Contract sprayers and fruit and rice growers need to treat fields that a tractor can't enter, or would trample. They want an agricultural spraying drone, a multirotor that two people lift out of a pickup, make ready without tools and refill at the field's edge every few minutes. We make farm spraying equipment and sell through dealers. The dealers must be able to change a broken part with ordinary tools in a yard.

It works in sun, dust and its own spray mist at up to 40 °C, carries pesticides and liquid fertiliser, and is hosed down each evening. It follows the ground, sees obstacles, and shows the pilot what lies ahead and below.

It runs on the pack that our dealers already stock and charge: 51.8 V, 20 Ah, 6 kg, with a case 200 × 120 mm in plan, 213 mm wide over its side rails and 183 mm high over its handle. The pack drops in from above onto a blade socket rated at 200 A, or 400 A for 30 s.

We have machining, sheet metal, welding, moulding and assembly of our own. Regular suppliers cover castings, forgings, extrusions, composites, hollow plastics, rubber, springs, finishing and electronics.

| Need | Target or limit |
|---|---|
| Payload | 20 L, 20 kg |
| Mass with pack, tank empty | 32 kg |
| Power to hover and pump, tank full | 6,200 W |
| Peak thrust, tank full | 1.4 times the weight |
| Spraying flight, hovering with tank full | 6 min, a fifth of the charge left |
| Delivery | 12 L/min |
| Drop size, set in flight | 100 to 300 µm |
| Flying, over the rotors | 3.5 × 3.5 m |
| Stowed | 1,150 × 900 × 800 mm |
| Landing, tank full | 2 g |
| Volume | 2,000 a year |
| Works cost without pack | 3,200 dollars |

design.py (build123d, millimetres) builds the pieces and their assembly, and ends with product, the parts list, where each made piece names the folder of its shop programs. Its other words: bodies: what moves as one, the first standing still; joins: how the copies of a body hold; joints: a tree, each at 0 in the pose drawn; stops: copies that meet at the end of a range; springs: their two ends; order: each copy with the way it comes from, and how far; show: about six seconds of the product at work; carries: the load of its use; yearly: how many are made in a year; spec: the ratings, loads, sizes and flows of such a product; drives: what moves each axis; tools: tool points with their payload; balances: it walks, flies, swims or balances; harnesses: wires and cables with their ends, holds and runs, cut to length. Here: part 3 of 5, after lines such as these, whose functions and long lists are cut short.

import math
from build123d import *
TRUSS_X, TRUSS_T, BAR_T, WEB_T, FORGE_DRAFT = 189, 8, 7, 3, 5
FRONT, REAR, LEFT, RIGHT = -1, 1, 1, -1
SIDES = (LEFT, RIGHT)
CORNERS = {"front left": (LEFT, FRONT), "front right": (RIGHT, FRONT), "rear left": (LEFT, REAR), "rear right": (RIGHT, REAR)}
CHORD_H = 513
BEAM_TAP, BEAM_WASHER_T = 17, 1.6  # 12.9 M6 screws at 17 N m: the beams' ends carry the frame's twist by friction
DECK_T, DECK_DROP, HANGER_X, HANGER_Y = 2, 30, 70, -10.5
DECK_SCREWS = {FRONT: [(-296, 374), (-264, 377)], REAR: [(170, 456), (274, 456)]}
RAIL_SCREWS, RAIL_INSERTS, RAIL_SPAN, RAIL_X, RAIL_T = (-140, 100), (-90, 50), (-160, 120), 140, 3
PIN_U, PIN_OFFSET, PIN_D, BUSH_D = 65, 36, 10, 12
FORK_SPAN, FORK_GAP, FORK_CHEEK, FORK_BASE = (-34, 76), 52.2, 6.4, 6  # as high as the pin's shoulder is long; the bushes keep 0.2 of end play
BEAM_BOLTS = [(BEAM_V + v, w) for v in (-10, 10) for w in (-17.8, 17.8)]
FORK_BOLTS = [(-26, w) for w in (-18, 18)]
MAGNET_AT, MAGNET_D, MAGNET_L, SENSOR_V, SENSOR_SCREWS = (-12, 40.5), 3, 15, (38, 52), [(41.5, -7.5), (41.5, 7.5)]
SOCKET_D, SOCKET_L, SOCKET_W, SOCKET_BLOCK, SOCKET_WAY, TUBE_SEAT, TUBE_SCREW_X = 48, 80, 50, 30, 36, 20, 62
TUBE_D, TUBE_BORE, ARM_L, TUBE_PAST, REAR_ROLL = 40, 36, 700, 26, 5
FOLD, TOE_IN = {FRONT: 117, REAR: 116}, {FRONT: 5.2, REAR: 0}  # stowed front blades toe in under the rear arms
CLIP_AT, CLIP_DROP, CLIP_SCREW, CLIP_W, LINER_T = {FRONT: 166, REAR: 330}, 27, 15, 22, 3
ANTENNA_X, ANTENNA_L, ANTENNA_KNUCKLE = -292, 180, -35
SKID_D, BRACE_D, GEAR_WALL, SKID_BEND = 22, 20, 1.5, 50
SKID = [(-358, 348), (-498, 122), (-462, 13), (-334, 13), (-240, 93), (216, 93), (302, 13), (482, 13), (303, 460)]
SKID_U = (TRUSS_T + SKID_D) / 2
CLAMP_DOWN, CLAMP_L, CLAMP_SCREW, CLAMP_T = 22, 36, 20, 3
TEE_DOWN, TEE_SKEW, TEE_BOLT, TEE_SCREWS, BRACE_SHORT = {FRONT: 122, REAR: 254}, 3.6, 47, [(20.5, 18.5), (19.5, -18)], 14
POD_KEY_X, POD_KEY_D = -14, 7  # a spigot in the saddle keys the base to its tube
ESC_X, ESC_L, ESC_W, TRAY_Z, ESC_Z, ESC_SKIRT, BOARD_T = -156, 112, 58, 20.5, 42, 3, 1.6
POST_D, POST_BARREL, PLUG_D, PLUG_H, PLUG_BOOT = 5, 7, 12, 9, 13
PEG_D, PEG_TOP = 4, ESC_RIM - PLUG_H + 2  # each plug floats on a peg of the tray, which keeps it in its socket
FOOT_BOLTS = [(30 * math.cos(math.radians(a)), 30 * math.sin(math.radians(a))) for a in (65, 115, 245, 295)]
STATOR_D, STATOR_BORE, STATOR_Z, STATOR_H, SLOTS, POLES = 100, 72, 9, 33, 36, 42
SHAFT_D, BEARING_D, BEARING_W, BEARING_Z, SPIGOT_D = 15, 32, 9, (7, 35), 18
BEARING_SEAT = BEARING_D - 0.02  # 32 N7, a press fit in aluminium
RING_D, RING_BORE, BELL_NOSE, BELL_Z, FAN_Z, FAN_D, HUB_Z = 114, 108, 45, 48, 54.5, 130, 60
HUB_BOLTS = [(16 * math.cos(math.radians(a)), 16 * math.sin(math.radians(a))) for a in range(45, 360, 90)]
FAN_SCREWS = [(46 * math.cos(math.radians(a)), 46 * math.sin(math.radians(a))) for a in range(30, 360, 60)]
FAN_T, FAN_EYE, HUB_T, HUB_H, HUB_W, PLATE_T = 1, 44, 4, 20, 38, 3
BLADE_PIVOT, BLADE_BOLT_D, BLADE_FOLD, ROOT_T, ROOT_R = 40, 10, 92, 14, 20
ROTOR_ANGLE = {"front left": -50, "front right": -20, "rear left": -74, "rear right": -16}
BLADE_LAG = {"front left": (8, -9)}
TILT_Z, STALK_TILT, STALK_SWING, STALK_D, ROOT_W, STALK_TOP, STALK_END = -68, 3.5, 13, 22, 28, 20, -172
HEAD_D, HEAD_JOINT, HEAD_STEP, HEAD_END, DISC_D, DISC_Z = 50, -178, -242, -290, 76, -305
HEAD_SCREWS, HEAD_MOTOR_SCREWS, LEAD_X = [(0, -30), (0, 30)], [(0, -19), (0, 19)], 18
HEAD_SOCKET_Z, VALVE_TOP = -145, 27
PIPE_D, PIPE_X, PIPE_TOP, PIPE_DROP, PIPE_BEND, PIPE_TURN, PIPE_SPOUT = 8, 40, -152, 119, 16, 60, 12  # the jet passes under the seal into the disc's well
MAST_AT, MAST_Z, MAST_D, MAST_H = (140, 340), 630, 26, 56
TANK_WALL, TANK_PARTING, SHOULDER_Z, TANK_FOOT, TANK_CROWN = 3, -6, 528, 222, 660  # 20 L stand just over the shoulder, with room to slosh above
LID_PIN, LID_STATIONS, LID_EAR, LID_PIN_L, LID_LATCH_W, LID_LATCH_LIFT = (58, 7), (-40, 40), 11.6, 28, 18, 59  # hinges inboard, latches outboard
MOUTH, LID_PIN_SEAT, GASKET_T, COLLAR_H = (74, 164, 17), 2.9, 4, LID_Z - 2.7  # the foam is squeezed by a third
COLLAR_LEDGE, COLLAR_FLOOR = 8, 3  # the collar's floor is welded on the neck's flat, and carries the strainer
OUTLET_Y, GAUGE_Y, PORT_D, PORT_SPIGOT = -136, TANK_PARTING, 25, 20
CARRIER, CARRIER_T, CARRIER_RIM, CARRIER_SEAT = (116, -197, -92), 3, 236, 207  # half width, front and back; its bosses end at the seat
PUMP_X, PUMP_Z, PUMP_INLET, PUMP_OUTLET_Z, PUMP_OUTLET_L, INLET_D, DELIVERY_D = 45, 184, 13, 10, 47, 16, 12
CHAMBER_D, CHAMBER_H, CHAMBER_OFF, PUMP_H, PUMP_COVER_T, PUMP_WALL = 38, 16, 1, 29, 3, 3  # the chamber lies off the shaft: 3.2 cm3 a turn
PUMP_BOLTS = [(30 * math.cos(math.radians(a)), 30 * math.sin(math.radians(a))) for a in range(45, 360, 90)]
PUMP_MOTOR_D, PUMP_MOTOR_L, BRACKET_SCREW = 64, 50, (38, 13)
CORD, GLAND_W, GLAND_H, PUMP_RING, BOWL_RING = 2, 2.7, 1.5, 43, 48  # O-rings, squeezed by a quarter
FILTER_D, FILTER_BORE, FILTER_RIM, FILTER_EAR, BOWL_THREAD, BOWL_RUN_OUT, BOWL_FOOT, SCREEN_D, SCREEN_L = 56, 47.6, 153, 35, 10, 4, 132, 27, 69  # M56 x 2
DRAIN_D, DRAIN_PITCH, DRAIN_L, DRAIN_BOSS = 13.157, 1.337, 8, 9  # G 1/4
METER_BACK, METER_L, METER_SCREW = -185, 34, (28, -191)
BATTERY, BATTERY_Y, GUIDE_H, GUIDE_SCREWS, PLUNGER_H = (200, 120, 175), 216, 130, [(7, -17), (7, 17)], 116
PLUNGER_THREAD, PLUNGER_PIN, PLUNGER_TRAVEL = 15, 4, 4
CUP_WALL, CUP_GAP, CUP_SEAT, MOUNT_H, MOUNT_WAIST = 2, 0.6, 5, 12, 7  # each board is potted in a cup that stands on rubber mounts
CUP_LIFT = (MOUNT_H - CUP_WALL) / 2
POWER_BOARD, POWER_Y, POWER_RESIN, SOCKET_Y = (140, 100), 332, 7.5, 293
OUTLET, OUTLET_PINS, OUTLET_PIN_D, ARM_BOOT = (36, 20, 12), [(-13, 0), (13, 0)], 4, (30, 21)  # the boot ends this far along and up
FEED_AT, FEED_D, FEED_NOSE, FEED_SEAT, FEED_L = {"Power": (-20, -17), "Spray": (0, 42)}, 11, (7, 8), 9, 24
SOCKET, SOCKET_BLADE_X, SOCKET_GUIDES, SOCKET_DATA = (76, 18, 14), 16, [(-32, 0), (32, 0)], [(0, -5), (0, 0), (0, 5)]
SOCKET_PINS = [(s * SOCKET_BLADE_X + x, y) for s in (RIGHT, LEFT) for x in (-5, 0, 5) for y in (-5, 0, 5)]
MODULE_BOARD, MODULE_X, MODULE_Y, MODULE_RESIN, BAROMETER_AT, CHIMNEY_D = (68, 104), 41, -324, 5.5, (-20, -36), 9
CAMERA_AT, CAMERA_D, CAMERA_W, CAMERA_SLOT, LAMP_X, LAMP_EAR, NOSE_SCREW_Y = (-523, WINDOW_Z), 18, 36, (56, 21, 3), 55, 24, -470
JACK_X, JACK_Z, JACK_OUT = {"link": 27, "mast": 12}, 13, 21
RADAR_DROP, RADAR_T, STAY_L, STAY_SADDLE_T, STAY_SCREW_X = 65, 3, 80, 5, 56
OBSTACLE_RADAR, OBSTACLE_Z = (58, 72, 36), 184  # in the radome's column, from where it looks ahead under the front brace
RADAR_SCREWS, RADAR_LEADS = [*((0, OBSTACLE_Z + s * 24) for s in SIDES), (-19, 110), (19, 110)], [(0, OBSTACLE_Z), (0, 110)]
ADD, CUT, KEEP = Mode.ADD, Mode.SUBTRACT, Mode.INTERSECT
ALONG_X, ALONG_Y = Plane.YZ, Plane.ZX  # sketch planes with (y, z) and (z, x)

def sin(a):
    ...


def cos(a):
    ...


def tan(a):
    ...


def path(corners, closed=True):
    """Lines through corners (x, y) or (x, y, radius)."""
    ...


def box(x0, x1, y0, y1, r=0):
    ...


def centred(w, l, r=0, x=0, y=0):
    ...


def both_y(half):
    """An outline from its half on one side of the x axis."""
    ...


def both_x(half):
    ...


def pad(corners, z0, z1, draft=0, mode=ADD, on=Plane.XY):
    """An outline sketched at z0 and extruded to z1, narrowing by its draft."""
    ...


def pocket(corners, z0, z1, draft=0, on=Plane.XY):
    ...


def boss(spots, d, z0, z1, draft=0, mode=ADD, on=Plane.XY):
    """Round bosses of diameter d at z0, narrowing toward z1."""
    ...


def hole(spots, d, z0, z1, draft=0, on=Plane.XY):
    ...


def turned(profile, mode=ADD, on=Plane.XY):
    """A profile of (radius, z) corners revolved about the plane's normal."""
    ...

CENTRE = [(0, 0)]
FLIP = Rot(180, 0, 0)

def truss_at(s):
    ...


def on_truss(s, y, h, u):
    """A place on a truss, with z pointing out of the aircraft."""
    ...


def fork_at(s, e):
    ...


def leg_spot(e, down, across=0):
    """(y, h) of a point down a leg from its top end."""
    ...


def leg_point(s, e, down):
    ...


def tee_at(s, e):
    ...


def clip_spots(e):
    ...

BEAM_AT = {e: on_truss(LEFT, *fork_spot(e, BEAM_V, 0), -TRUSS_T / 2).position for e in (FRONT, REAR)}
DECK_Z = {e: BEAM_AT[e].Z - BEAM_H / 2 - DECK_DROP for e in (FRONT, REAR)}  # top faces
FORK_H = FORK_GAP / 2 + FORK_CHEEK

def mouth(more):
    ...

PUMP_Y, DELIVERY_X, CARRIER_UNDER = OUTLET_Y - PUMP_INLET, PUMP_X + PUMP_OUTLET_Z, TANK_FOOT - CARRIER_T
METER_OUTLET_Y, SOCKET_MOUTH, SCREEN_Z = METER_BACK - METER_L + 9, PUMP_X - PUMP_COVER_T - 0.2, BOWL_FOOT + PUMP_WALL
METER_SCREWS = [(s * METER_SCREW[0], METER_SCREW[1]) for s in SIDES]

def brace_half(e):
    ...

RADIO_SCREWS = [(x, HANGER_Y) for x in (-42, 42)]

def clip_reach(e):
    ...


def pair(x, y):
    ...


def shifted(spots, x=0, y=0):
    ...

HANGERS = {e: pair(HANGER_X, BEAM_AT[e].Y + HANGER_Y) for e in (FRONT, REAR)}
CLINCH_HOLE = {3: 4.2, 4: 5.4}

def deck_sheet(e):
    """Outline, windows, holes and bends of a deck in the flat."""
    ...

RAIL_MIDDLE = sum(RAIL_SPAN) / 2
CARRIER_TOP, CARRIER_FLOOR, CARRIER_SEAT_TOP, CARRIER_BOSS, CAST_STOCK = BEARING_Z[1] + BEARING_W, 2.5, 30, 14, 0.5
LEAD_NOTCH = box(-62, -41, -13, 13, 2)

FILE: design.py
def carrier_casting():
    seat, bore, low, high = STATOR_BORE / 2, BEARING_D / 2, BEARING_Z[0] + BEARING_W, BEARING_Z[1]
    profile = [(bore - 0.2, -CAST_STOCK), (56, -CAST_STOCK), (55.8, CARRIER_FLOOR), (38.6, CARRIER_FLOOR, 1), (38.3, STATOR_Z + CAST_STOCK), (seat + 0.8, STATOR_Z + CAST_STOCK),
               (seat + 0.3, CARRIER_SEAT_TOP), (34, CARRIER_SEAT_TOP), (33, CARRIER_FLOOR, 1), (19.8, CARRIER_FLOOR, 1), (18.5, CARRIER_TOP), (bore - 0.3, CARRIER_TOP),
               (bore - 0.8, high + CAST_STOCK), (14.5, high + CAST_STOCK), (14, 25), (14.5, low - CAST_STOCK), (bore - 0.9, low - CAST_STOCK)]
    with BuildPart() as casting:
        turned(profile)
        boss(FOOT_BOLTS, 11.6, 1, CARRIER_BOSS, 2)
        hole(FOOT_BOLTS, 4.5, -CAST_STOCK, CARRIER_BOSS, 2.5)
        hole([(47 * cos(a), 47 * sin(a)) for a in range(-150, 151, 25)], 11, -CAST_STOCK, CARRIER_FLOOR, 5)  # cooling air comes in here
        pocket(LEAD_NOTCH, CARRIER_FLOOR, -CAST_STOCK, 5)
    return casting.part


def make_stator_carrier():
    seat, bore, low, high = STATOR_BORE / 2 - 0.02, BEARING_SEAT / 2, BEARING_Z[0] + BEARING_W, BEARING_Z[1]
    with BuildPart() as carrier:
        add(carrier_casting())
        turned([(0, -2), (60, -2), (60, 0), (bore + 0.5, 0), (bore, 0.5), (bore, low), (0, low)], CUT)  # 6002 bearing, 32 N7
        turned([(0, high), (bore, high), (bore, CARRIER_TOP - 0.5), (bore + 0.5, CARRIER_TOP), (0, CARRIER_TOP)], CUT)
        turned([(seat, STATOR_Z, 0.4), (40, STATOR_Z), (40, CARRIER_SEAT_TOP), (seat - 0.5, CARRIER_SEAT_TOP), (seat, CARRIER_SEAT_TOP - 0.5)], CUT)
        hole(FOOT_BOLTS, 6, 0, CARRIER_BOSS)
    return carrier.part


BELL_T, BELL_SKIRT = 2.5, 3


def bell_casting():
    web, bore, spigot = BELL_Z + BELL_T, SHAFT_D / 2, RING_BORE / 2
    profile = [(bore - 0.3, BELL_NOSE - CAST_STOCK), (10.8, BELL_NOSE - CAST_STOCK), (11.2, BELL_Z, 1), (spigot - 2.6, BELL_Z, 1), (spigot - 2.3, BELL_Z - BELL_SKIRT),
               (spigot + 0.4, BELL_Z - BELL_SKIRT), (spigot + 0.6, BELL_Z - CAST_STOCK), (FAN_D / 2, BELL_Z - CAST_STOCK), (FAN_D / 2 - 0.2, web), (13, web, 1),
               (12.5, HUB_Z + CAST_STOCK), (bore - 0.3, HUB_Z + CAST_STOCK), (bore - 0.8, 54)]
    with BuildPart() as casting:
        turned(profile)
        boss(HUB_BOLTS, 10.4, web - 1, HUB_Z + CAST_STOCK, 2)
        for a in range(10, 360, 20):  # fan vanes
            pad(box(44, FAN_D / 2 - 0.6, -1.1, 1.1), web - 1, FAN_Z, 3, on=Plane.XY.rotated((0, 0, a)))
        boss(FAN_SCREWS, 7.4, web - 1, FAN_Z, 3)
        hole([(32 * cos(a), 32 * sin(a)) for a in range(0, 360, 60)], 16, web, BELL_Z, 5)
        hole(HUB_BOLTS, 3.9, HUB_Z + CAST_STOCK, BELL_Z, 2.5)
    return casting.part


def make_motor_bell():
    bore, spigot = SHAFT_D / 2, RING_BORE / 2 - 0.02
    with BuildPart() as bell:
        add(bell_casting())
        turned([(0, 40), (12, 40), (12, BELL_NOSE), (bore, BELL_NOSE), (bore, HUB_Z - 0.5), (bore + 0.5, HUB_Z), (30, HUB_Z), (30, 70), (0, 70)], CUT)
        turned([(spigot, 40), (70, 40), (70, BELL_Z), (spigot, BELL_Z, 0.4)], CUT)
        hole(HUB_BOLTS, 5, BELL_Z - 1, HUB_Z)
        hole(FAN_SCREWS, 3, BELL_Z - 1, FAN_Z)
    return bell.part


def make_fan_cover():
    with BuildPart() as cover:
        boss(CENTRE, FAN_D, 0, FAN_T)
        hole(CENTRE, FAN_EYE, 0, FAN_T)
        hole(FAN_SCREWS, 3.4, 0, FAN_T)
    return cover.part


SHAFT_PRESS, SHAFT_TOP, SHAFT_TAP = 0.04, HUB_Z + 4, 14
SHAFT_PROFILE = [(SHAFT_D / 2 - 0.5, BEARING_Z[0]), (SHAFT_D / 2, BEARING_Z[0] + 1), (SHAFT_D / 2, CARRIER_TOP), ((SHAFT_D + SHAFT_PRESS) / 2, BELL_NOSE),
                 ((SHAFT_D + SHAFT_PRESS) / 2, HUB_Z), (SPIGOT_D / 2 - 0.02, HUB_Z), (SPIGOT_D / 2 - 0.02, SHAFT_TOP)]


def make_motor_shaft():
    with BuildPart() as shaft:
        turned([(0, BEARING_Z[0]), *SHAFT_PROFILE, (0, SHAFT_TOP)])
        hole(CENTRE, 6, BEARING_Z[0], BEARING_Z[0] + SHAFT_TAP)
        turned([(0, BEARING_Z[0]), (2.5, BEARING_Z[0]), (2.5, BEARING_Z[0] + SHAFT_TAP + 3), (0, BEARING_Z[0] + SHAFT_TAP + 4.5)], CUT)
    return shaft.part


SLEEVE_D, SLEEVE_BORE, SLEEVE_L = 18, 15.5, BEARING_Z[1] - BEARING_Z[0] - BEARING_W - 0.1


def make_bearing_sleeve():
    """Backs the upper inner ring while the shaft is pushed in; a tenth short, so that the wave washer takes up the bearings' play."""
    with BuildPart() as sleeve:
        boss(CENTRE, SLEEVE_D, 0, SLEEVE_L)
        hole(CENTRE, SLEEVE_BORE, 0, SLEEVE_L)
    return sleeve.part


HUB_OUTLINE = both_y(both_x([(BLADE_PIVOT + 15, 13, 12), (17, HUB_W / 2, 20)]))
HUB_BOSS, PIVOTS = 17, pair(BLADE_PIVOT, 0)


def make_rotor_hub():
    with BuildPart() as hub:
        pad(HUB_OUTLINE, 0, HUB_H)
        for s in SIDES:
            pocket(box(*sorted((s * HUB_BOSS, s * 70)), -30, 30), HUB_T, HUB_H)
        hole(CENTRE, SPIGOT_D, 0, HUB_H)
        hole(HUB_BOLTS, 5.5, 0, HUB_H)
        hole(PIVOTS, BLADE_BOLT_D, 0, HUB_H)
    return hub.part


def make_hub_plate():
    with BuildPart() as plate:
        pad(HUB_OUTLINE, 0, PLATE_T)
        hole(CENTRE, 14, 0, PLATE_T)
        hole(HUB_BOLTS, 5.5, 0, PLATE_T)
        hole(PIVOTS, BLADE_BOLT_D + 0.1, 0, PLATE_T)
    return plate.part


BOLT_HEAD, BOLT_FLATS, BOLT_SHANK, BOLT_L, BOLT_PLAY = 3, 14, HUB_H + PLATE_T - 0.5, 35, 0.12


def make_blade_bolt():
    with BuildPart() as bolt:
        hexagon(BOLT_FLATS, -BOLT_HEAD, 0)
        boss(CENTRE, BLADE_BOLT_D - BOLT_PLAY, 0, BOLT_SHANK)
        boss(CENTRE, 7.2, BOLT_SHANK, BOLT_L)
        boss(CENTRE, 8, BOLT_SHANK + 1.25, BOLT_L)
    return bolt.part


# ---------------------------------------------------------------- atomizer
def make_stalk_root():
    with BuildPart() as root:
        pad(centred(ROOT_W, ROOT_W + 0.6, 9), 12, -14)  # 0.3 a side is squeezed by the bracket
        boss(CENTRE, ROOT_W - 0.4, -14, -38, 1)
        hole(CENTRE, STALK_D - 0.6, STALK_TOP, -40)
        hole(CENTRE, 5.2, -20, 20, on=ALONG_Y)
    return root.part


def make_stalk():
    with BuildPart() as stalk:
        boss(CENTRE, STALK_D, STALK_END, STALK_TOP)
        hole(CENTRE, STALK_D - 2 * GEAR_WALL, STALK_END, STALK_TOP)
        hole(CENTRE, 5.2, -20, 20, on=ALONG_Y)
    return stalk.part


def head_lugs(z1):
    pad(centred(10, 70, 4.9), HEAD_JOINT, z1, 3)
    pad(box(0, PIPE_X + 7, -7, 7, 3), HEAD_JOINT, z1, 1.2)


def make_head_cap():
    r, bore = HEAD_D / 2, STALK_D / 2 + 0.05
    with BuildPart() as cap:
        head_lugs(HEAD_JOINT + 3)
        turned([(0, HEAD_JOINT), (r, HEAD_JOINT), (r - 0.5, -156, 4), (14, -155, 2), (13.6, -146), (0, -146)])
        turned([(0, HEAD_JOINT), (r - 2.2, HEAD_JOINT), (r - 2.7, -158.2, 1.8), (13.8, -157.4, 1), (13.4, STALK_END - 2.2), (0, STALK_END - 2.2)], CUT)
        hole(CENTRE, 2 * bore, STALK_END, -145, -0.5)
        hole([(LEAD_X, 0)], FEED_NOSE[0] + 0.1, -150, -160)
        hole([(PIPE_X, 0)], PIPE_D + 0.1, HEAD_JOINT, HEAD_JOINT + 3)
        hole(HEAD_SCREWS, 3.2, HEAD_JOINT, HEAD_JOINT + 3)
    return cap.part


SEAL_D, SEAL_W, PIPE_BOSS = 22, 7, 22  # seat for an 8 x 22 x 7 shaft seal


def head_casting():
    """The motor is screwed to its step, and sheds its heat through it into the rotor's wash."""
    r, seat = HEAD_D / 2, SEAL_D / 2
    with BuildPart() as shell:
        head_lugs(HEAD_JOINT - 3)
        boss(HEAD_SCREWS, 6.6, HEAD_JOINT, HEAD_JOINT - 6, 3)
        boss([(PIPE_X, 0)], 13.4, HEAD_JOINT, HEAD_JOINT - PIPE_BOSS, 1.2)
        pad(box(r - 2, PIPE_X - 5, -1.5, 1.5), HEAD_JOINT, HEAD_JOINT - PIPE_BOSS, 1.2)
        for a in (30, 45, 60, *range(120, 241, 15), 300, 315, 330):  # ribbed band
            pad(box(r - 2, r + 1.2, -1.4, 1.4), HEAD_JOINT, HEAD_JOINT - PIPE_BOSS, 1.2, on=Plane.XY.rotated((0, 0, a)))
        turned([(0, HEAD_JOINT), (r, HEAD_JOINT), (r - 0.9, HEAD_STEP, 1.5), (15.6, HEAD_STEP), (14.6, HEAD_END), (0, HEAD_END)])
        turned([(0, HEAD_JOINT), (r - 1.9, HEAD_JOINT), (r - 3.2, HEAD_STEP + 2.4, 0.8), (13.5, HEAD_STEP + 2.4), (12.4, HEAD_END + 9, 0.8), (6, HEAD_END + 9),
                (6.2, HEAD_END + SEAL_W), (seat - 0.8, HEAD_END + SEAL_W), (seat - 0.3, HEAD_END), (0, HEAD_END)], CUT)
        hole([(PIPE_X, 0)], PIPE_D - 0.2, HEAD_JOINT, HEAD_JOINT - PIPE_BOSS, 2)
        hole(HEAD_MOTOR_SCREWS, 3.6, HEAD_STEP + 2.4, HEAD_STEP, 4)
    return shell.part


def make_head_shell():
    seat = SEAL_D / 2
    with BuildPart() as shell:
        add(head_casting())
        turned([(0, HEAD_END + SEAL_W), (seat, HEAD_END + SEAL_W), (seat, HEAD_END + 0.5), (seat + 0.5, HEAD_END), (0, HEAD_END)], CUT)
        hole([(PIPE_X, 0)], PIPE_D + 0.2, HEAD_JOINT, HEAD_JOINT - PIPE_BOSS)
        hole(HEAD_SCREWS, 3, HEAD_JOINT, HEAD_JOINT - 6)
    return shell.part


DISC_RIM, DISC_HUB, SHAFT_FLAT = 5, 13, 3.2


def make_spray_disc():
    r = DISC_D / 2
    with BuildPart() as disc:
        turned([(0, 0), (24, 0, 8), (r, DISC_RIM - 1.2), (r, DISC_RIM), (r - 1.5, DISC_RIM), (24, 2, 8), (6.6, 2, 1), (6.3, DISC_HUB), (0, DISC_HUB)])
        for a in range(0, 360, 15):  # ribs that throw the liquid off in threads
            pad(box(25, r - 1.6, -0.6, 0.6), DISC_RIM - 1.2, DISC_RIM + 1.5, 2, on=Plane.XY.rotated((0, 0, a)))
        turned([(24, 1), (r - 2, DISC_RIM - 1.1), (24.5, DISC_RIM - 1.1), (22, 1.5)])
        pocket(both_y([(SHAFT_FLAT + 0.12, 4.12), (-4.12, 4.12, 4)]), DISC_HUB, 3, 0.6)
        hole(CENTRE, 4.4, 0, 3)
    return disc.part


def make_feed_pipe():
    knee = PIPE_TOP - PIPE_DROP - PIPE_BEND * tan(PIPE_TURN / 2)
    spout = PIPE_SPOUT + PIPE_BEND * tan(PIPE_TURN / 2)
    line = Plane.XZ * path([(PIPE_X, PIPE_TOP), (PIPE_X, knee, PIPE_BEND), (PIPE_X - spout * sin(PIPE_TURN), knee - spout * cos(PIPE_TURN))], closed=False)
    with BuildPart() as pipe:
        with BuildSketch(Plane(line @ 0, z_dir=line % 0)):
            Circle(PIPE_D / 2)
            Circle(PIPE_D / 2 - 1, mode=CUT)
        sweep(path=line)
    return pipe.part


# ---------------------------------------------------------------- standard parts
def hexagon(flats, z0, z1, mode=ADD):
    pad([(flats / 2 / cos(30) * cos(a), flats / 2 / cos(30) * sin(a)) for a in range(0, 360, 60)], z0, z1, mode=mode)


def ring(bore, outside, high):
    with BuildPart() as part:
        boss(CENTRE, outside, 0, high)
        hole(CENTRE, bore, 0, high)
    return part.part


def lathed(profile):
    with BuildPart() as part:
        turned(profile)
    return part.part


def make_o_ring(bore):
    with BuildPart() as seal:
        Torus((bore + CORD) / 2, CORD / 2)
    return seal.part


def make_cap_screw(d, length):
    head, key = {3: (5.5, 2.5), 4: (7, 3), 5: (8.5, 4), 6: (10, 5)}[d]
    with BuildPart() as screw:
        turned([(0, -length), (d * 0.38, -length), (d / 2, d * 0.12 - length), (d / 2, 0), (head / 2, 0), (head / 2, d * 0.9), (head * 0.45, d), (0, d)])
        hexagon(key, d * 0.45, d, CUT)
    return screw.part


def make_button_screw(d, length):
    head, key = {3: (5.7, 2), 4: (7.6, 2.5), 5: (9.5, 3), 6: (10.5, 4)}[d]
    with BuildPart() as screw:
        turned([(0, -length), (d * 0.38, -length), (d / 2, d * 0.12 - length), (d / 2, 0), (head / 2, 0), (head / 2, d * 0.08), (head * 0.45, d * 0.22), (head * 0.24, d * 0.55), (0, d * 0.55)])
        hexagon(key, d * 0.2, d, CUT)
    return screw.part


def make_tapping_screw(d, length):
    with BuildPart() as screw:
        turned([(0, -length), (d * 0.1, -length), (d / 2, d * 0.8 - length), (d / 2, 0), (d * 0.95, 0), (d * 0.95, d * 0.48), (d * 0.62, d * 0.83), (0, d * 0.83)])
        for w, l in ((d, d / 5), (d / 5, d)):
            pocket(centred(w, l), d * 0.4, d)
    return screw.part


def make_lock_nut(d):
    flats, body, high = {4: (7, 3.2, 5), 8: (13, 6.8, 9.2)}[d]
    with BuildPart() as nut:
        hexagon(flats, 0, body)
        boss(CENTRE, flats * 0.94, body, high, 16)
        hole(CENTRE, d, 0, high)
    return nut.part


def make_wing_nut():
    with BuildPart() as nut:
        boss(CENTRE, 10, 0, 6.5, 9)
        pad(both_x([(4, 2.3), (12.5, 11.5), (8.5, 13), (3, 6.5)]), -1, 1, on=Plane.XZ)
        hole(CENTRE, 5, 0, 13)
    return nut.part


def make_clinch_nut(d):
    body, high = {3: (6.3, 1.5), 4: (7.9, 2)}[d]
    return lathed([(d / 2, -0.9), (CLINCH_HOLE[d] / 2, -0.9), (CLINCH_HOLE[d] / 2, 0), (body / 2, 0), (body / 2, high), (d / 2, high)])


def make_dowel(d, length):
    return lathed([(0, 0), (d * 0.4, 0), (d / 2, d * 0.1), (d / 2, length - d * 0.1), (d * 0.4, length), (0, length)])


def make_pillar(length, stud):
    """Hexagon M4 pillar, tapped at its top; its foot has a stud of this length, or is tapped too."""
    with BuildPart() as pillar:
        hexagon(8, 0, length)
        hole(CENTRE, 4, length - 12, length)
        boss(CENTRE, 4, 0, -stud) if stud else hole(CENTRE, 4, 0, 12)
    return pillar.part


def make_saddle_washer():
    with BuildPart() as washer:
        add(ring(4.3, 12, STAY_SADDLE_T + 1.5))
        hole([(0, STAY_SADDLE_T + BRACE_D / 2)], BRACE_D, -BRACE_D, BRACE_D, on=ALONG_X)
    return washer.part


def make_hinge_pin():
    """ISO 7379 shoulder screw; washer and nut are tightened on its shoulder."""
    end, r = -2 * FORK_H, PIN_D / 2 - 0.01
    with BuildPart() as pin:
        turned([(0, end - 13), (3.4, end - 13), (4, end - 12.4), (4, end - 2.8), (3.1, end - 2.8), (3.1, end), (r - 0.5, end), (r, end + 0.5), (r, 0), (8, 0), (8, 6.4), (7.4, 7), (0, 7)])
        hexagon(5, 2.8, 7, CUT)
    return pin.part


def make_hinge_bush():
    bore, seat = PIN_D / 2 + 0.02, BUSH_D / 2 + 0.04
    return lathed([(bore, -14), (seat - 0.3, -14), (seat, -13.2), (seat, 0), (9, 0), (9, 1), (bore, 1)])


def make_port_grommet():
    return lathed([(9.5, -3), (15.5, -3, 1), (15.5, 0), (PORT_D / 2, 0), (PORT_D / 2, TANK_WALL), (14, TANK_WALL), (12, TANK_WALL + 2.5), (9.5, TANK_WALL + 2.5)])


def make_check_valve():
    """Shuts as soon as its pump stops, and holds eight times the tank's head. Its poppet is left out"""
    bore, collet, stop = PIPE_D / 2, PIPE_D / 2 - 0.08, VALVE_TOP - 14
    return lathed([(bore + 0.4, -15), (6, -15), (7, -12), (7, -2), (8, -1), (8, stop + 1), (7, stop + 2), (7, VALVE_TOP - 3), (6, VALVE_TOP), (bore, VALVE_TOP),
                   (bore, stop), (3, stop), (3, 0), (collet, 0), (collet, -14)])


def make_rubber_mount():
    low, high, waist = CUP_LIFT, CUP_LIFT + CUP_WALL, MOUNT_WAIST / 2
    return lathed([(1.6, 0), (5.5, 0, 1), (5.5, low), (waist, low), (waist, high), (5.5, high), (4, MOUNT_H), (1.6, MOUNT_H)])


def make_vent_chimney():
    r = CHIMNEY_D / 2
    return lathed([(r - 1, 0), (r, 0), (r, 10, 0.6), (0, 10), (0, 9.2), (r - 1, 9.2)])


def make_breather():
    return lathed([(1.5, -6), (3.6, -6), (4.4, -2.6), (4, -2.6), (4, 0), (7, 0), (7, 3, 1.5), (1.5, 3)])


def make_tube_plug():
    bore = SKID_D / 2 - GEAR_WALL + 0.04
    return lathed([(0, 0), (bore - 2, 0), (bore - 2, -10), (bore - 0.6, -10), (bore, -9), (bore, 0), (SKID_D / 2, 0), (SKID_D / 2, 2, 1.5), (0, 2)])


def make_plunger_body():
    with BuildPart() as body:
        turned([(0, -PLUNGER_THREAD), (3.4, -PLUNGER_THREAD), (4, 0.6 - PLUNGER_THREAD), (4, 0), (0, 0)])
        hexagon(10, 0, 5)
        hole(CENTRE, PLUNGER_PIN + 0.06, -PLUNGER_THREAD, 5)
    return body.part


def make_plunger_pin():
    tip, r = -PLUNGER_THREAD - PLUNGER_TRAVEL, PLUNGER_PIN / 2
    return lathed([(0, tip), (r - 0.3, tip), (r, tip + 0.3), (r, 5), (5.6, 5), (5.6, 11, 4), (9, 15, 2), (9, 22, 4), (0, 22)])


# ---------------------------------------------------------------- bought units
def arm_tube(e, roll=0):
    """40 x 36 woven carbon tube, supplied cut and drilled; drawn in the socket's frame."""
    with BuildPart() as tube:
        boss(CENTRE, TUBE_D, TUBE_SEAT, ARM_L + TUBE_PAST, on=ALONG_X)
        hole(CENTRE, TUBE_BORE, TUBE_SEAT, ARM_L + TUBE_PAST, on=ALONG_X)
        hole([(TUBE_SCREW_X, 0)], 4.2, -TUBE_D, TUBE_D)
        hole([(ARM_L + POD_KEY_X, 0)], POD_KEY_D, 0, TUBE_D, on=Plane.XY.rotated((roll, 0, 0)))
        if e == REAR:
            hole([(ARM_L + ANTENNA_X, 0)], 11, 0, -TUBE_D)
    return tube.part


def make_front_tube():
    return arm_tube(FRONT)


def make_rear_left_tube():
    return arm_tube(REAR, LEFT * REAR_ROLL)


def make_rear_right_tube():
    return arm_tube(REAR, RIGHT * REAR_ROLL)


def make_stator():
    r = STATOR_D / 2
    with BuildPart() as stator:
        turned([(STATOR_BORE / 2 + 0.5, STATOR_Z), (39.5, STATOR_Z), (39.5, STATOR_Z + STATOR_H), (STATOR_BORE / 2, STATOR_Z + STATOR_H), (STATOR_BORE / 2, STATOR_Z + 0.5)])
        with BuildSketch(Plane.XY.offset(STATOR_Z)):
            with PolarLocations(r - 6, SLOTS):
                Rectangle(11.9, 4)
        extrude(amount=STATOR_H)
        with BuildSketch(Plane.XY.offset(STATOR_Z - 3.5)):
            with PolarLocations(r - 5.8, SLOTS):
                Rectangle(8.4, 6.4)
        extrude(amount=STATOR_H + 7)
        pad(box(-59, -42, -12, 12, 2), -3, 6)  # moulded outlet of the three leads
    return stator.part


def make_magnet_ring():
    with BuildPart() as rotor:
        turned([(RING_BORE / 2, 7), (RING_D / 2, 7), (RING_D / 2, BELL_Z), (RING_BORE / 2 + 0.5, BELL_Z), (RING_BORE / 2, BELL_Z - 0.5)])
        with BuildSketch(Plane.XY.offset(STATOR_Z)):
            with PolarLocations(STATOR_D / 2 + 2.5, POLES):
                Rectangle(4, 6.2)
        extrude(amount=STATOR_H)
    return rotor.part


PLUG_AXIS, BARREL_TOP = -ESC_SKIRT - PLUG_H / 2, 5.2


def angled_plug(boot):
    """The moulded body of a plug under the controller, with its ribbed boot and its seat for the tray's peg."""
    foot, cable_axis = -ESC_SKIRT - PLUG_H, [(0, PLUG_AXIS)]
    turned([(0, foot), (PLUG_D / 2, foot, 1), (PLUG_D / 2, -ESC_SKIRT), (4.5, -ESC_SKIRT), (4.5, -1.2), (4, -0.5), (0, -0.5)])
    boss(cable_axis, boot - 1.4, 0, PLUG_BOOT, on=ALONG_X)
    for x in (7.5, 9.5, 11.5):
        boss(cable_axis, boot, x, x + 1, on=ALONG_X)
    hole(CENTRE, PEG_D + 0.8, foot, PEG_TOP - ESC_Z)


def make_post_plug():
    with BuildPart() as body:
        angled_plug(8.8)
        turned([(0, -1), (POST_D / 2, -1), (POST_D / 2, 3.2), (POST_D / 2 - 0.8, 4.2), (0, 4.2)])
    return body.part


def make_signal_plug():
    with BuildPart() as body:
        angled_plug(6.4)
        pad(both_y(both_x([(6.8, 3, 3), (2.8, 11.5, 2)])), -ESC_SKIRT - 1, -ESC_SKIRT)
    return body.part


SOCKET_COLLAR = [(4.5, -0.4), (4.5, 0.6 - ESC_SKIRT), (5.1, -ESC_SKIRT), (PLUG_D / 2 - 0.5, -ESC_SKIRT), (PLUG_D / 2 - 0.5, 0)]  # the plug's nose seals in it


def make_post_socket():
    r, bore = POST_BARREL / 2 - 0.05, POST_D / 2
    return lathed([*SOCKET_COLLAR, (r, 0), (r, BARREL_TOP), (0, BARREL_TOP), (0, 4.7), (bore, 4.7), (bore, -0.4)])


def make_signal_socket():
    return lathed([*SOCKET_COLLAR, (0, 0), (0, -0.4)])


def make_arm_outlet():
    l, w, h = OUTLET
    with BuildPart() as socket:
        pad(centred(l, w, 4), 0, h)
        pocket(both_y([(l / 2 - 2, w / 2 - 2, 6), (2 - l / 2, w / 2 - 2, 2)]), 4, h)  # the unlike corners key it
        boss(OUTLET_PINS, OUTLET_PIN_D - 0.1, 0, -3.5)
    return socket.part


def make_arm_plug():
    (l, w, h), (reach, height) = OUTLET, ARM_BOOT
    with BuildPart() as body:
        pad(centred(l, w, 4), h, 2 * height - h, 2)
        fillet(body.edges().group_by(Axis.Z)[-1], 2.5)
        pad(both_y([(l / 2 - 2, w / 2 - 2, 6), (2 - l / 2, w / 2 - 2, 2)]), 4.5, h)
        boss([(0, height)], 17, 0, reach, 1, on=ALONG_X)
    return body.part


def make_feed_socket():
    r, top = FEED_NOSE[0] / 2, FEED_SEAT + FEED_NOSE[1]
    return lathed([(0, 0), (6.5, 0), (6.5, FEED_SEAT), (r, FEED_SEAT), (r, top, 0.6), (0, top)])


def make_feed_plug():
    r, bore, deep = FEED_D / 2, FEED_NOSE[0] / 2, FEED_NOSE[1] + 0.5
    return lathed([(bore, 0), (r, 0), (r, FEED_L - 9), (4.2, FEED_L), (0, FEED_L), (0, deep), (bore, deep)])


def make_lock_sensor():
    """In the fork's frame; the magnet in the hook closes it only when the hook is home."""
    (v0, v1), top = SENSOR_V, FORK_BASE + 6
    with BuildPart() as sensor:
        pad(box(v0, v1, -11.5, 11.5, 1), FORK_BASE, FORK_BASE + 3, on=ALONG_X)
        pad(box(v1 - 7, v1, -11.5, 11.5, 1), FORK_BASE, top, on=ALONG_X)
        hole(SENSOR_SCREWS, 3.2, FORK_BASE, top, on=ALONG_X)
    return sensor.part


def make_atomizer_motor():
    seat = HEAD_STEP + 2.4
    with BuildPart() as motor:
        turned([(0, -179), (21, -179), (21, seat), (12, seat), (12, HEAD_END + 10), (4.03, HEAD_END + 10), (4.03, seat + 8), (18.5, seat + 8), (18.5, -196), (0, -196)])
        boss([(LEAD_X, 0)], FEED_NOSE[0], -182, HEAD_SOCKET_Z + FEED_NOSE[1])  # sealed socket
        hole(HEAD_MOTOR_SCREWS, 3, seat, seat + 7)
    return motor.part

def make_atomizer_rotor():
    with BuildPart() as rotor:
        turned([(0, DISC_Z + 3), (4, DISC_Z + 3), (4, HEAD_STEP + 10.5), (17.5, HEAD_STEP + 10.5), (17.5, -196.2), (0, -196.2)])
        pocket(box(SHAFT_FLAT, 5, -5, 5), DISC_Z, DISC_Z + DISC_HUB + 0.5)
        hole(CENTRE, 4, DISC_Z, DISC_Z + 13)
    return rotor.part


MOTOR_FACE = PUMP_H + DECK_T


def make_pump_motor():
    r, end = PUMP_MOTOR_D / 2, MOTOR_FACE + PUMP_MOTOR_L
    with BuildPart() as motor:
        pad(centred(54, 54, 6), MOTOR_FACE, MOTOR_FACE + 9)
        turned([(0, MOTOR_FACE + 4), (r, MOTOR_FACE + 4, 1), (r, end - 10), (r - 1, end - 10), (r - 1, end, 5), (0, end)])
        boss(CENTRE, SEAL_D - 0.05, MOTOR_FACE, PUMP_H - 1.5)  # pilot
        turned([(0, 0), (4.03, 0), (4.03, MOTOR_FACE + 8), (17, MOTOR_FACE + 8), (17, end - 14), (0, end - 14)], CUT)
        hole(PUMP_BOLTS, 4, MOTOR_FACE, MOTOR_FACE + 8)
    return motor.part


def make_pump_rotor():
    start, end = MOTOR_FACE + 8.1, MOTOR_FACE + PUMP_MOTOR_L - 14.1
    with BuildPart() as rotor:
        turned([(0, 1), (3.5, 1), (4, 1.5), (4, start), (16, start), (16, end), (0, end)])
        pocket(box(SHAFT_FLAT, 5, -5, 5), 0, CHAMBER_H + 0.5)
    return rotor.part


def make_impeller():
    """Drawn free: the chamber's wall bends each vane aside, most where it is nearest the shaft."""
    tip = CHAMBER_D / 2 + CHAMBER_OFF + 0.2
    with BuildPart() as impeller:
        boss(CENTRE, 16, 0.05, CHAMBER_H - 0.05)
        for a in range(0, 360, 60):
            pad(both_y([(7, 1.6), (tip, 1.1, 1)]), 0.05, CHAMBER_H - 0.05, on=Plane.XY.rotated((0, 0, a)))
        with BuildSketch():
            Circle(3.97)  # the nylon hub is pushed on, 0.06 tight
            split(bisect_by=ALONG_X.offset(SHAFT_FLAT - 0.03), keep=Keep.BOTTOM)
        extrude(amount=CHAMBER_H, mode=CUT)
    return impeller.part


def make_filter_screen():
    """The cage of the element; its mesh is left out"""
    with BuildPart() as cage:
        add(ring(SCREEN_D - 4.3, SCREEN_D, SCREEN_L))
        for z in (21, SCREEN_L - 21):
            for side in (ALONG_X, Plane.XZ):
                pocket(centred(14, 24, 2, 0, z), -SCREEN_D, SCREEN_D, on=side)
    return cage.part


def make_flow_meter():
    top, ports = PUMP_Z + 14, [(PUMP_Z, s * DELIVERY_X) for s in SIDES]
    with BuildPart() as meter:
        pad(box(-DELIVERY_X - 12, DELIVERY_X + 12, METER_BACK - METER_L, METER_BACK, 6), PUMP_Z - 22, top)
        fillet(meter.edges().group_by(Axis.Z)[0], 4)
        boss(pair(DELIVERY_X, METER_OUTLET_Y), 14, top, top + 8)
        boss(METER_SCREWS, 11.6, top, CARRIER_SEAT)
        hole(ports, 8, METER_OUTLET_Y - 3, METER_BACK, on=ALONG_Y)
        hole(ports, DELIVERY_D + 0.4, PUMP_Y - PUMP_OUTLET_L, METER_BACK, on=ALONG_Y)  # push-in sockets, drawn without collets and O-rings
        hole(pair(DELIVERY_X, METER_OUTLET_Y), 6, PUMP_Z - 3, top + 8)
        hole(METER_SCREWS, 4.5, top, CARRIER_SEAT)
        hole(METER_SCREWS, 8.8, PUMP_Z - 22, CARRIER_SEAT - PUMP_WALL)
    return meter.part


def make_level_gauge():
    r = PORT_SPIGOT / 2
    return lathed([(0, -12), (13, -12), (13, -3), (r, -3), (r, 5.6), (r + 0.5, 5.6), (r - 1, 9), (4, 10), (4, 14), (9, 14, 2), (9, 34, 2), (4, 34), (4, 48), (7, 48), (7, 50), (0, 50)])


def make_drain_cock():
    """Drawn shut; z runs up from the face that seals on the bowl's foot."""
    r = DRAIN_D / 2
    with BuildPart() as cock:
        turned([(0, DRAIN_L), (r - 1, DRAIN_L), (r, DRAIN_L - 1), (r, 0), (9, 0), (9, -20), (5.5, -20), (5, -38), (0, -38)])
        pad(box(0, 28, -4, 4, 2), -13, -10)  # lever
        hole(CENTRE, 8, -38, -16)
    return cock.part


def make_strainer():
    with BuildPart() as basket:
        pad(mouth(-1), COLLAR_FLOOR, COLLAR_FLOOR + 2)
        pad(mouth(-COLLAR_LEDGE - 1), COLLAR_FLOOR, -45, 8)
        pocket(mouth(-COLLAR_LEDGE - 1.8), COLLAR_FLOOR + 2, -44, 8)
        pad(centred(MOUTH[0] - 8, 3), COLLAR_FLOOR + 2, COLLAR_FLOOR + 5)  # grip
        hole([(x, y) for x in (-9, 9) for y in range(-54, 55, 18)], 12, -46, -43)  # mesh panels
    return basket.part


def make_battery():
    w, l, h = BATTERY
    socket_top, socket_y = CUP_LIFT + CUP_SEAT + BOARD_T + SOCKET[2], SOCKET_Y - BATTERY_Y
    with BuildPart() as pack:
        pad(centred(w, l, 10), 0, h - 14)
        chamfer(pack.edges().group_by(Axis.Z)[-1], 5)
        pad(centred(w + 13, 20), 24, GUIDE_H)
        pad(centred(w + 13, 20), 24, 0, 10)  # the rails' ends find the guides
        pad(box(-40, 40, 0, socket_y + 9, 4), socket_top + 1, h - 30)
        pad(both_x([(62, h - 15), (56, h + 8, 8)]), -9, 9, on=Plane.XZ)  # handle
        pocket(both_x([(48, h - 14), (46, h, 4)]), -10, 10, on=Plane.XZ)
        for x in range(-75, 76, 30):  # cooling flutes
            pocket(centred(14, 6, 2, x, -l / 2), 12, h - 34)
        for s in SIDES:
            pocket(centred(16.2, 4, 0, s * SOCKET_BLADE_X, socket_y), socket_top, socket_top + 15)
            hole([(0, PLUNGER_H)], PLUNGER_PIN + 0.6, s * (w / 2 + 0.5), s * (w / 2 + 8), on=ALONG_X)
        hole(shifted(SOCKET_GUIDES, 0, socket_y), 6.1, socket_top, socket_top + 24)
        hole(shifted(SOCKET_DATA, 0, socket_y), 2, socket_top, socket_top + 10)
    return pack.part


def make_battery_socket():
    """Its guide pins draw the floating power module into line before the blades enter."""
    w, l, h = SOCKET
    with BuildPart() as socket:
        pad(centred(w, l, 3), 0, h)
        for s in SIDES:
            pad(centred(16, 4, 0, s * SOCKET_BLADE_X), h, h + 12)
            pad(centred(16, 4, 0, s * SOCKET_BLADE_X), h + 12, h + 14, 25)
        boss(SOCKET_GUIDES, 6, h, h + 17)
        boss(SOCKET_GUIDES, 6, h + 17, h + 23, 20)
        boss(SOCKET_DATA, 2, h, h + 8)
        boss(SOCKET_PINS, 2.9, 0, -3.5)
        hole(SOCKET_GUIDES, 3, 0, 6)
    return socket.part


def make_radio():
    with BuildPart() as module:
        pad(centred(70, 30, 3), 0, 24)
        pad(centred(96, 30, 3), 0, 2)
        for y in range(-10, 11, 5):
            pad(centred(60, 2, 0, 0, y), 24, 28)
        boss([(s * x, JACK_Z) for s in SIDES for x in JACK_X.values()], 6.35, 15, JACK_OUT, on=Plane.XZ)  # SMA jacks
        hole(RADIO_SCREWS, 4.5, 0, 2)
    return module.part


def make_mast_antenna():
    return lathed([(0, -10), (6, -10), (6, 0), (MAST_D / 2, 0), (MAST_D / 2 - 1, MAST_H, 3), (0, MAST_H)])


def make_mast_nut():
    with BuildPart() as nut:
        hexagon(15, 0, 3)
        hole(CENTRE, 12, 0, 3)
    return nut.part


def make_antenna_foot():
    with BuildPart() as foot:
        pad(centred(30, 20, 5), -14, -23)
        hole(CENTRE, TUBE_D, -20, 20, on=ALONG_X)
        turned([(0, -12), (3.5, -12), (3.5, -22), (7, -22), (6, ANTENNA_KNUCKLE - 4.5), (0, ANTENNA_KNUCKLE - 4.5)])
        pocket(centred(20, 4), ANTENNA_KNUCKLE + 6, ANTENNA_KNUCKLE - 5)
        hole([(ANTENNA_KNUCKLE, 0)], 3, -7, 7, on=ALONG_Y)
    return foot.part


def make_rod_antenna():
    with BuildPart() as rod:
        turned([(0, ANTENNA_KNUCKLE - 7.8), (5, ANTENNA_KNUCKLE - 7.8), (4.5, -TUBE_D / 2 - ANTENNA_L, 3), (0, -TUBE_D / 2 - ANTENNA_L)])
        pad(centred(18, 9, 4, ANTENNA_KNUCKLE - 4.5), -2, 2, on=ALONG_Y)
        boss([(ANTENNA_KNUCKLE, 0)], 3, -6, 6, on=ALONG_Y)
    return rod.part


def radar(w, z0, z1, deep, screws):
    """A sealed radar, with its back on y = 0."""
    with BuildPart() as unit:
        pad(box(-w / 2, w / 2, z0, z1, 9), 0, deep, 3, on=Plane.XZ)
        fillet(unit.edges().group_by(Axis.Y)[0], 4)
        hole(screws, 4, 0, 10, on=Plane.XZ)
    return unit.part


def make_obstacle_radar():
    w, h, deep = OBSTACLE_RADAR
    return radar(w, OBSTACLE_Z - h / 2, OBSTACLE_Z + h / 2, deep, RADAR_SCREWS[:2])


def make_terrain_radar():
    return radar(56, 96, 124, 28, RADAR_SCREWS[2:])


CAMERA_UP = CAMERA_AT[1] - DECK_Z[FRONT]


def make_gimbal():
    """Foot, yoke and pitch servo, about the camera's axis."""
    reach, r, inner, outer = NOSE_SCREW_Y - CAMERA_AT[0], CAMERA_D / 2, CAMERA_W / 2 + 0.1, CAMERA_W / 2 + 7
    cheek = [(-r, -r, r - 0.1), (reach - 12, -r), (reach - 9, -CAMERA_UP), (reach - 5, -CAMERA_UP), (reach - 5, r, 4), (-r, r, r - 0.1)]
    with BuildPart() as gimbal:
        pad(box(-outer, outer, reach - 9, reach + 5, 2), -CAMERA_UP, 2 - CAMERA_UP)
        for s in SIDES:
            pad(cheek, s * inner, s * outer, on=ALONG_X)
        hole(CENTRE, 6.06, 1 - outer, outer - 1, on=ALONG_X)
        hole(pair(11, reach), 3.4, -CAMERA_UP, 2 - CAMERA_UP)
    return gimbal.part


def make_camera():
    with BuildPart() as camera:
        boss(CENTRE, CAMERA_D, -CAMERA_W / 2, CAMERA_W / 2, on=ALONG_X)
        boss(CENTRE, 6, -CAMERA_W / 2 - 5, CAMERA_W / 2 + 5, on=ALONG_X)
        hole(CENTRE, 11, CAMERA_D / 2, CAMERA_D / 2 - 2.5, 30, on=Plane.XZ)  # lens
    return camera.part


LAMP_BACK = 28


def make_headlight():
    """Its fan takes air from the hood's open back and drives it aft through the fins, toward the vents in the tray."""
    with BuildPart() as lamp:
        pad(box(-20, 20, -14, LAMP_BACK), 0, 2)
        pad(centred(2 * LAMP_EAR + 8, 8, 3), 0, 2)
        pad(box(-20, 20, 0, 28), 12, 16, on=Plane.XZ)
        pad(box(-18, 18, 0, 28, 4), 16, 42, on=Plane.XZ)
        for k in range(-5, 6):
            pad(box(3.8 * k - 0.5, 3.8 * k + 0.5, -12, LAMP_BACK), 2, 28)
        pad(box(-20, 20, -12.5, LAMP_BACK, 2), 28, 38)
        turned([(9, 29), (18.5, 29), (18.5, 38), (9, 38)], CUT, Plane((0, LAMP_BACK - 20, 0)))  # the fan's blades are left out
        hole([(0, 14)], 22, 42, 38, 30, on=Plane.XZ)
        hole(pair(LAMP_EAR, 0), 3.4, 0, 2)
    return lamp.part


# ---------------------------------------------------------------- where each copy sits, in the order of assembly
PLACES, BODIES, JOINS, ORDER = {}, {"frame": []}, [], []
JOINTS, STOPS, SPRINGS, DRIVES = [], [], [], []
LINERS = {FRONT: "Hook liner", REAR: "Clip liner"}
LID_LATCHES = {"front lid latch": LID_LATCH_LIFT, "rear lid latch": LID_LATCH_LIFT}
THREADLOCKER = "glue"  # on every screw that turns with a shaft or carries a rotor
UP, DOWN, OUT, HERE = (0, 0, 1), (0, 0, -1), (1, 0, 0), Location()


def point(frame, *xyz):
    return list((frame * Pos(*xyz)).position)


def direction(frame, way):
    return list((frame * Pos(*way)).position - frame.position)


def at_spots(frame, spots, z, turn=HERE):
    return [frame * Pos(x, y, z) * turn for x, y in spots]


def fit(steps, piece, places, way=UP, travel=40, body="frame", join=None):
    """Adds copies of a piece; each comes from `way` in its own frame. Gives the last copy's name."""
    moves = {}
    for place in places if isinstance(places, list) else [places]:
        PLACES.setdefault(piece, []).append(place)
        name = f"{piece}-{len(PLACES[piece])}"
        BODIES.setdefault(body, []).append(name)
        moves.setdefault(tuple(round(v, 6) for v in direction(place, way)), []).append(name)
        if join:
            JOINS.append([name, *join])
    steps += [{"put": names, "from": list(source), "travel": travel} for source, names in moves.items()]
    return name


def fit_unit(steps, parts, place, way=UP, travel=40):
    """The fixed and the moving part of one bought unit, as (piece, body), go in together."""
    names = [fit([], piece, place, body=body) for piece, body in parts]
    steps.append({"put": names, "from": direction(place, way), "travel": travel})
    return names


def fit_group(steps, name, group, frame, way, travel):
    steps += [{"group": name, "steps": group}, {"put": ["@" + name], "from": direction(frame, way), "travel": travel}]


def pour(steps, piece, place, into, body="frame"):
    steps.append({"put": [fit([], piece, place, body=body, join=(into, "glue"))], "in_place": "poured"})


def joint(name, on, moves, frame, axis=UP, **more):
    """A hinge, unless another type is given."""
    JOINTS.append({"name": name, "type": "hinge", "on": on, "moves": moves, "at": point(frame, 0, 0, 0), "axis": direction(frame, axis), **more})


def build_frame():
    beams = {e: Pos(0, BEAM_AT[e].Y, BEAM_AT[e].Z) for e in (FRONT, REAR)}
    fit(ORDER, "Side truss", truss_at(LEFT))
    fit(ORDER, "Front beam", beams[FRONT], (-1, 0, 0))
    fit(ORDER, "Rear beam", beams[REAR], (-1, 0, 0))
    fit(ORDER, "Side truss", truss_at(RIGHT), DOWN)
    for s, e in CORNERS.values():
        base = fork_at(s, e) * ALONG_X.location
        fit(ORDER, "Hinge fork", fork_at(s, e), OUT)
        fit(ORDER, "Washer M6", at_spots(base, BEAM_BOLTS, FORK_BASE))
        fit(ORDER, "Screw M6x30", at_spots(base, BEAM_BOLTS, FORK_BASE + BEAM_WASHER_T), join=("Front beam-1" if e == FRONT else "Rear beam-1", THREADLOCKER))
        fit(ORDER, "Screw M5x12", at_spots(base, FORK_BOLTS, FORK_BASE))
        fit(ORDER, "Lock sensor", fork_at(s, e), OUT)
        fit(ORDER, "Screw M3x8", at_spots(base, SENSOR_SCREWS, FORK_BASE + 3))
    for e, name in ((FRONT, "Front deck"), (REAR, "Rear deck")):
        under, holes, steps = Pos(0, 0, DECK_Z[e] - DECK_T), deck_sheet(e)[2], []
        fit(ORDER, "Deck hanger", at_spots(HERE, HANGERS[e], DECK_Z[e] + DECK_DROP, FLIP))
        deck = fit(steps, name, under)
        fit(steps, "Clinch nut M3", at_spots(under, holes[CLINCH_HOLE[3]], 0, FLIP), join=(deck, "press"))
        fit(steps, "Clinch nut M4", at_spots(under, holes[CLINCH_HOLE[4]], DECK_T), join=(deck, "press"))
        fit_group(ORDER, name.lower(), steps, HERE, DOWN, 150)
        fit(ORDER, "Screw M4x10", [on_truss(s, *p, -TRUSS_T / 2 - DECK_T) * FLIP for s in SIDES for p in DECK_SCREWS[e]] + at_spots(under, HANGERS[e], 0, FLIP))
    for s in SIDES:
        fit(ORDER, "Tank rail", Pos(0, RAIL_MIDDLE, 0) * Rot(0, 0, 90 - 90 * s), (-1, 0, 0))
        fit(ORDER, "Screw M4x10", [on_truss(s, y, CHORD_H, -TRUSS_T / 2 - RAIL_T) * FLIP for y in RAIL_SCREWS])
    for s, e in CORNERS.values():
        foot = fork_at(s, e) * Pos(0, -CLIP_AT[e], 0) * Rot(90 * s, 0, 0)
        clip = fit(ORDER, "Front arm clip" if e == FRONT else "Rear arm clip", foot, OUT)
        fit(ORDER, "Screw M4x12", [on_truss(s, *p, TRUSS_T / 2 + 3.9) for p in clip_spots(e)], travel=20)
        fit(ORDER, LINERS[e], foot * Pos(clip_reach(e), 0, 0), join=(clip, "glue"))


def build_landing_gear():
    for s in SIDES:
        steps, ends = [], [Plane(leg_point(s, e, 0), z_dir=leg_point(s, e, 0) - leg_point(s, e, 1)).location for e in (FRONT, REAR)]
        skid = fit(steps, "Skid", truss_at(s) * Pos(0, 0, s * SKID_U))
        fit(steps, "Tube plug", ends, join=(skid, "press"))
        fit_group(ORDER, skid.lower(), steps, truss_at(s), (0, 0, s), 40)
        for e in (FRONT, REAR):
            seat = Plane(on_truss(s, *leg_spot(e, CLAMP_DOWN), TRUSS_T / 2))
            clamp = Plane(seat.origin, leg_point(s, e, 0) - leg_point(s, e, 1), seat.z_dir).location
            fit(ORDER, "Leg clamp", clamp, join=(skid, "clamp"))
            fit(ORDER, "Screw M5x10", at_spots(clamp, [(0, -CLAMP_SCREW), (0, CLAMP_SCREW)], CLAMP_T))
            fit(ORDER, "Screw M5x30", clamp * Pos(0, 0, SKID_D + CLAMP_T))
        for y in (SKID[3][0] - 55, SKID[6][0] + 60):
            fit(ORDER, "Foot pad", truss_at(s) * Pos(y, SKID[3][1], s * SKID_U) * Rot(0, 90, 0), (0, -1, 0), join=(skid, "glue"))
    for e in (FRONT, REAR):
        fit(ORDER, "Front brace" if e == FRONT else "Rear brace", tee_at(LEFT, e) * Pos(brace_half(e), 0, 0))
        for k, s in enumerate(SIDES, 1):
            tee = tee_at(s, e)
            fit(ORDER, "Tee half", tee, join=(f"Skid-{k}", "clamp"))
            fit(ORDER, "Tee mate", tee, DOWN, join=(f"Skid-{k}", "clamp"))
            fit(ORDER, "Tapping screw 3.5x13", at_spots(tee, TEE_SCREWS, 4))
            fit(ORDER, "Screw M4x35", tee * Pos(TEE_BOLT, 0, 14))
            fit(ORDER, "Lock nut M4", tee * Pos(TEE_BOLT, 0, -14) * FLIP)


def build_motor(corner, foot):
    """The finished bell is balanced to G6.3 before it goes in."""
    arm, rotor, steps, bell_steps = f"{corner} arm", f"{corner} rotor", [], []
    spun = foot * Rot(0, 0, ROTOR_ANGLE[corner])
    carrier = fit(steps, "Stator carrier", foot, body=arm)
    for z, way in zip(BEARING_Z, (DOWN, UP)):
        outer, _ = fit_unit(steps, [("Bearing outer ring", arm), ("Bearing inner ring", rotor)], foot * Pos(0, 0, z), way)
        JOINS.append([outer, carrier, "press"])
        if way == DOWN:
            fit(steps, "Bearing sleeve", foot * Pos(0, 0, z + BEARING_W), body=rotor)
    stator = fit(steps, "Stator", foot, travel=60, body=arm, join=(carrier, "glue"))
    fit(steps, "Wave washer", foot * Pos(0, 0, CARRIER_TOP), body=rotor)  # the inner rings are a push fit, so that it preloads them
    bell = fit(bell_steps, "Motor bell", spun, body=rotor)
    shaft = fit(bell_steps, "Motor shaft", spun, travel=70, body=rotor, join=(bell, "press"))
    magnets = fit(bell_steps, "Magnet ring", spun, DOWN, body=rotor, join=(bell, "glue"))
    fit(bell_steps, "Fan cover", spun * Pos(0, 0, FAN_Z), body=rotor)
    fit(bell_steps, "Button screw M3x6", at_spots(spun, FAN_SCREWS, FAN_Z + FAN_T), body=rotor, join=(bell, THREADLOCKER))
    fit_group(steps, f"{corner} bell", bell_steps, foot, UP, 60)
    fit(steps, "Shaft retainer", foot * Pos(0, 0, BEARING_Z[0]) * FLIP, body=rotor)
    fit(steps, "Button screw M6x12", foot * Pos(0, 0, BEARING_Z[0] - 1.6) * FLIP, body=rotor, join=(shaft, THREADLOCKER))
    joint(rotor, arm, rotor, foot * Pos(0, 0, 25))
    DRIVES.append({"joint": rotor, "by": [stator, magnets], "rated": 10, "peak": 19, "speed": 15000})
    return steps


def parked(corner, way=1):
    """Joint values at which a rotor's blades lie folded together, along their arm (1) or away from it (-1)."""
    (s, e), lag = CORNERS[corner], BLADE_LAG.get(corner, (0, 0))
    return {f"{corner} rotor": 90 - ROTOR_ANGLE[corner] - s * TOE_IN[e], f"{corner} blade 1": BLADE_FOLD * way - lag[0], f"{corner} blade 2": -BLADE_FOLD * way - lag[1]}
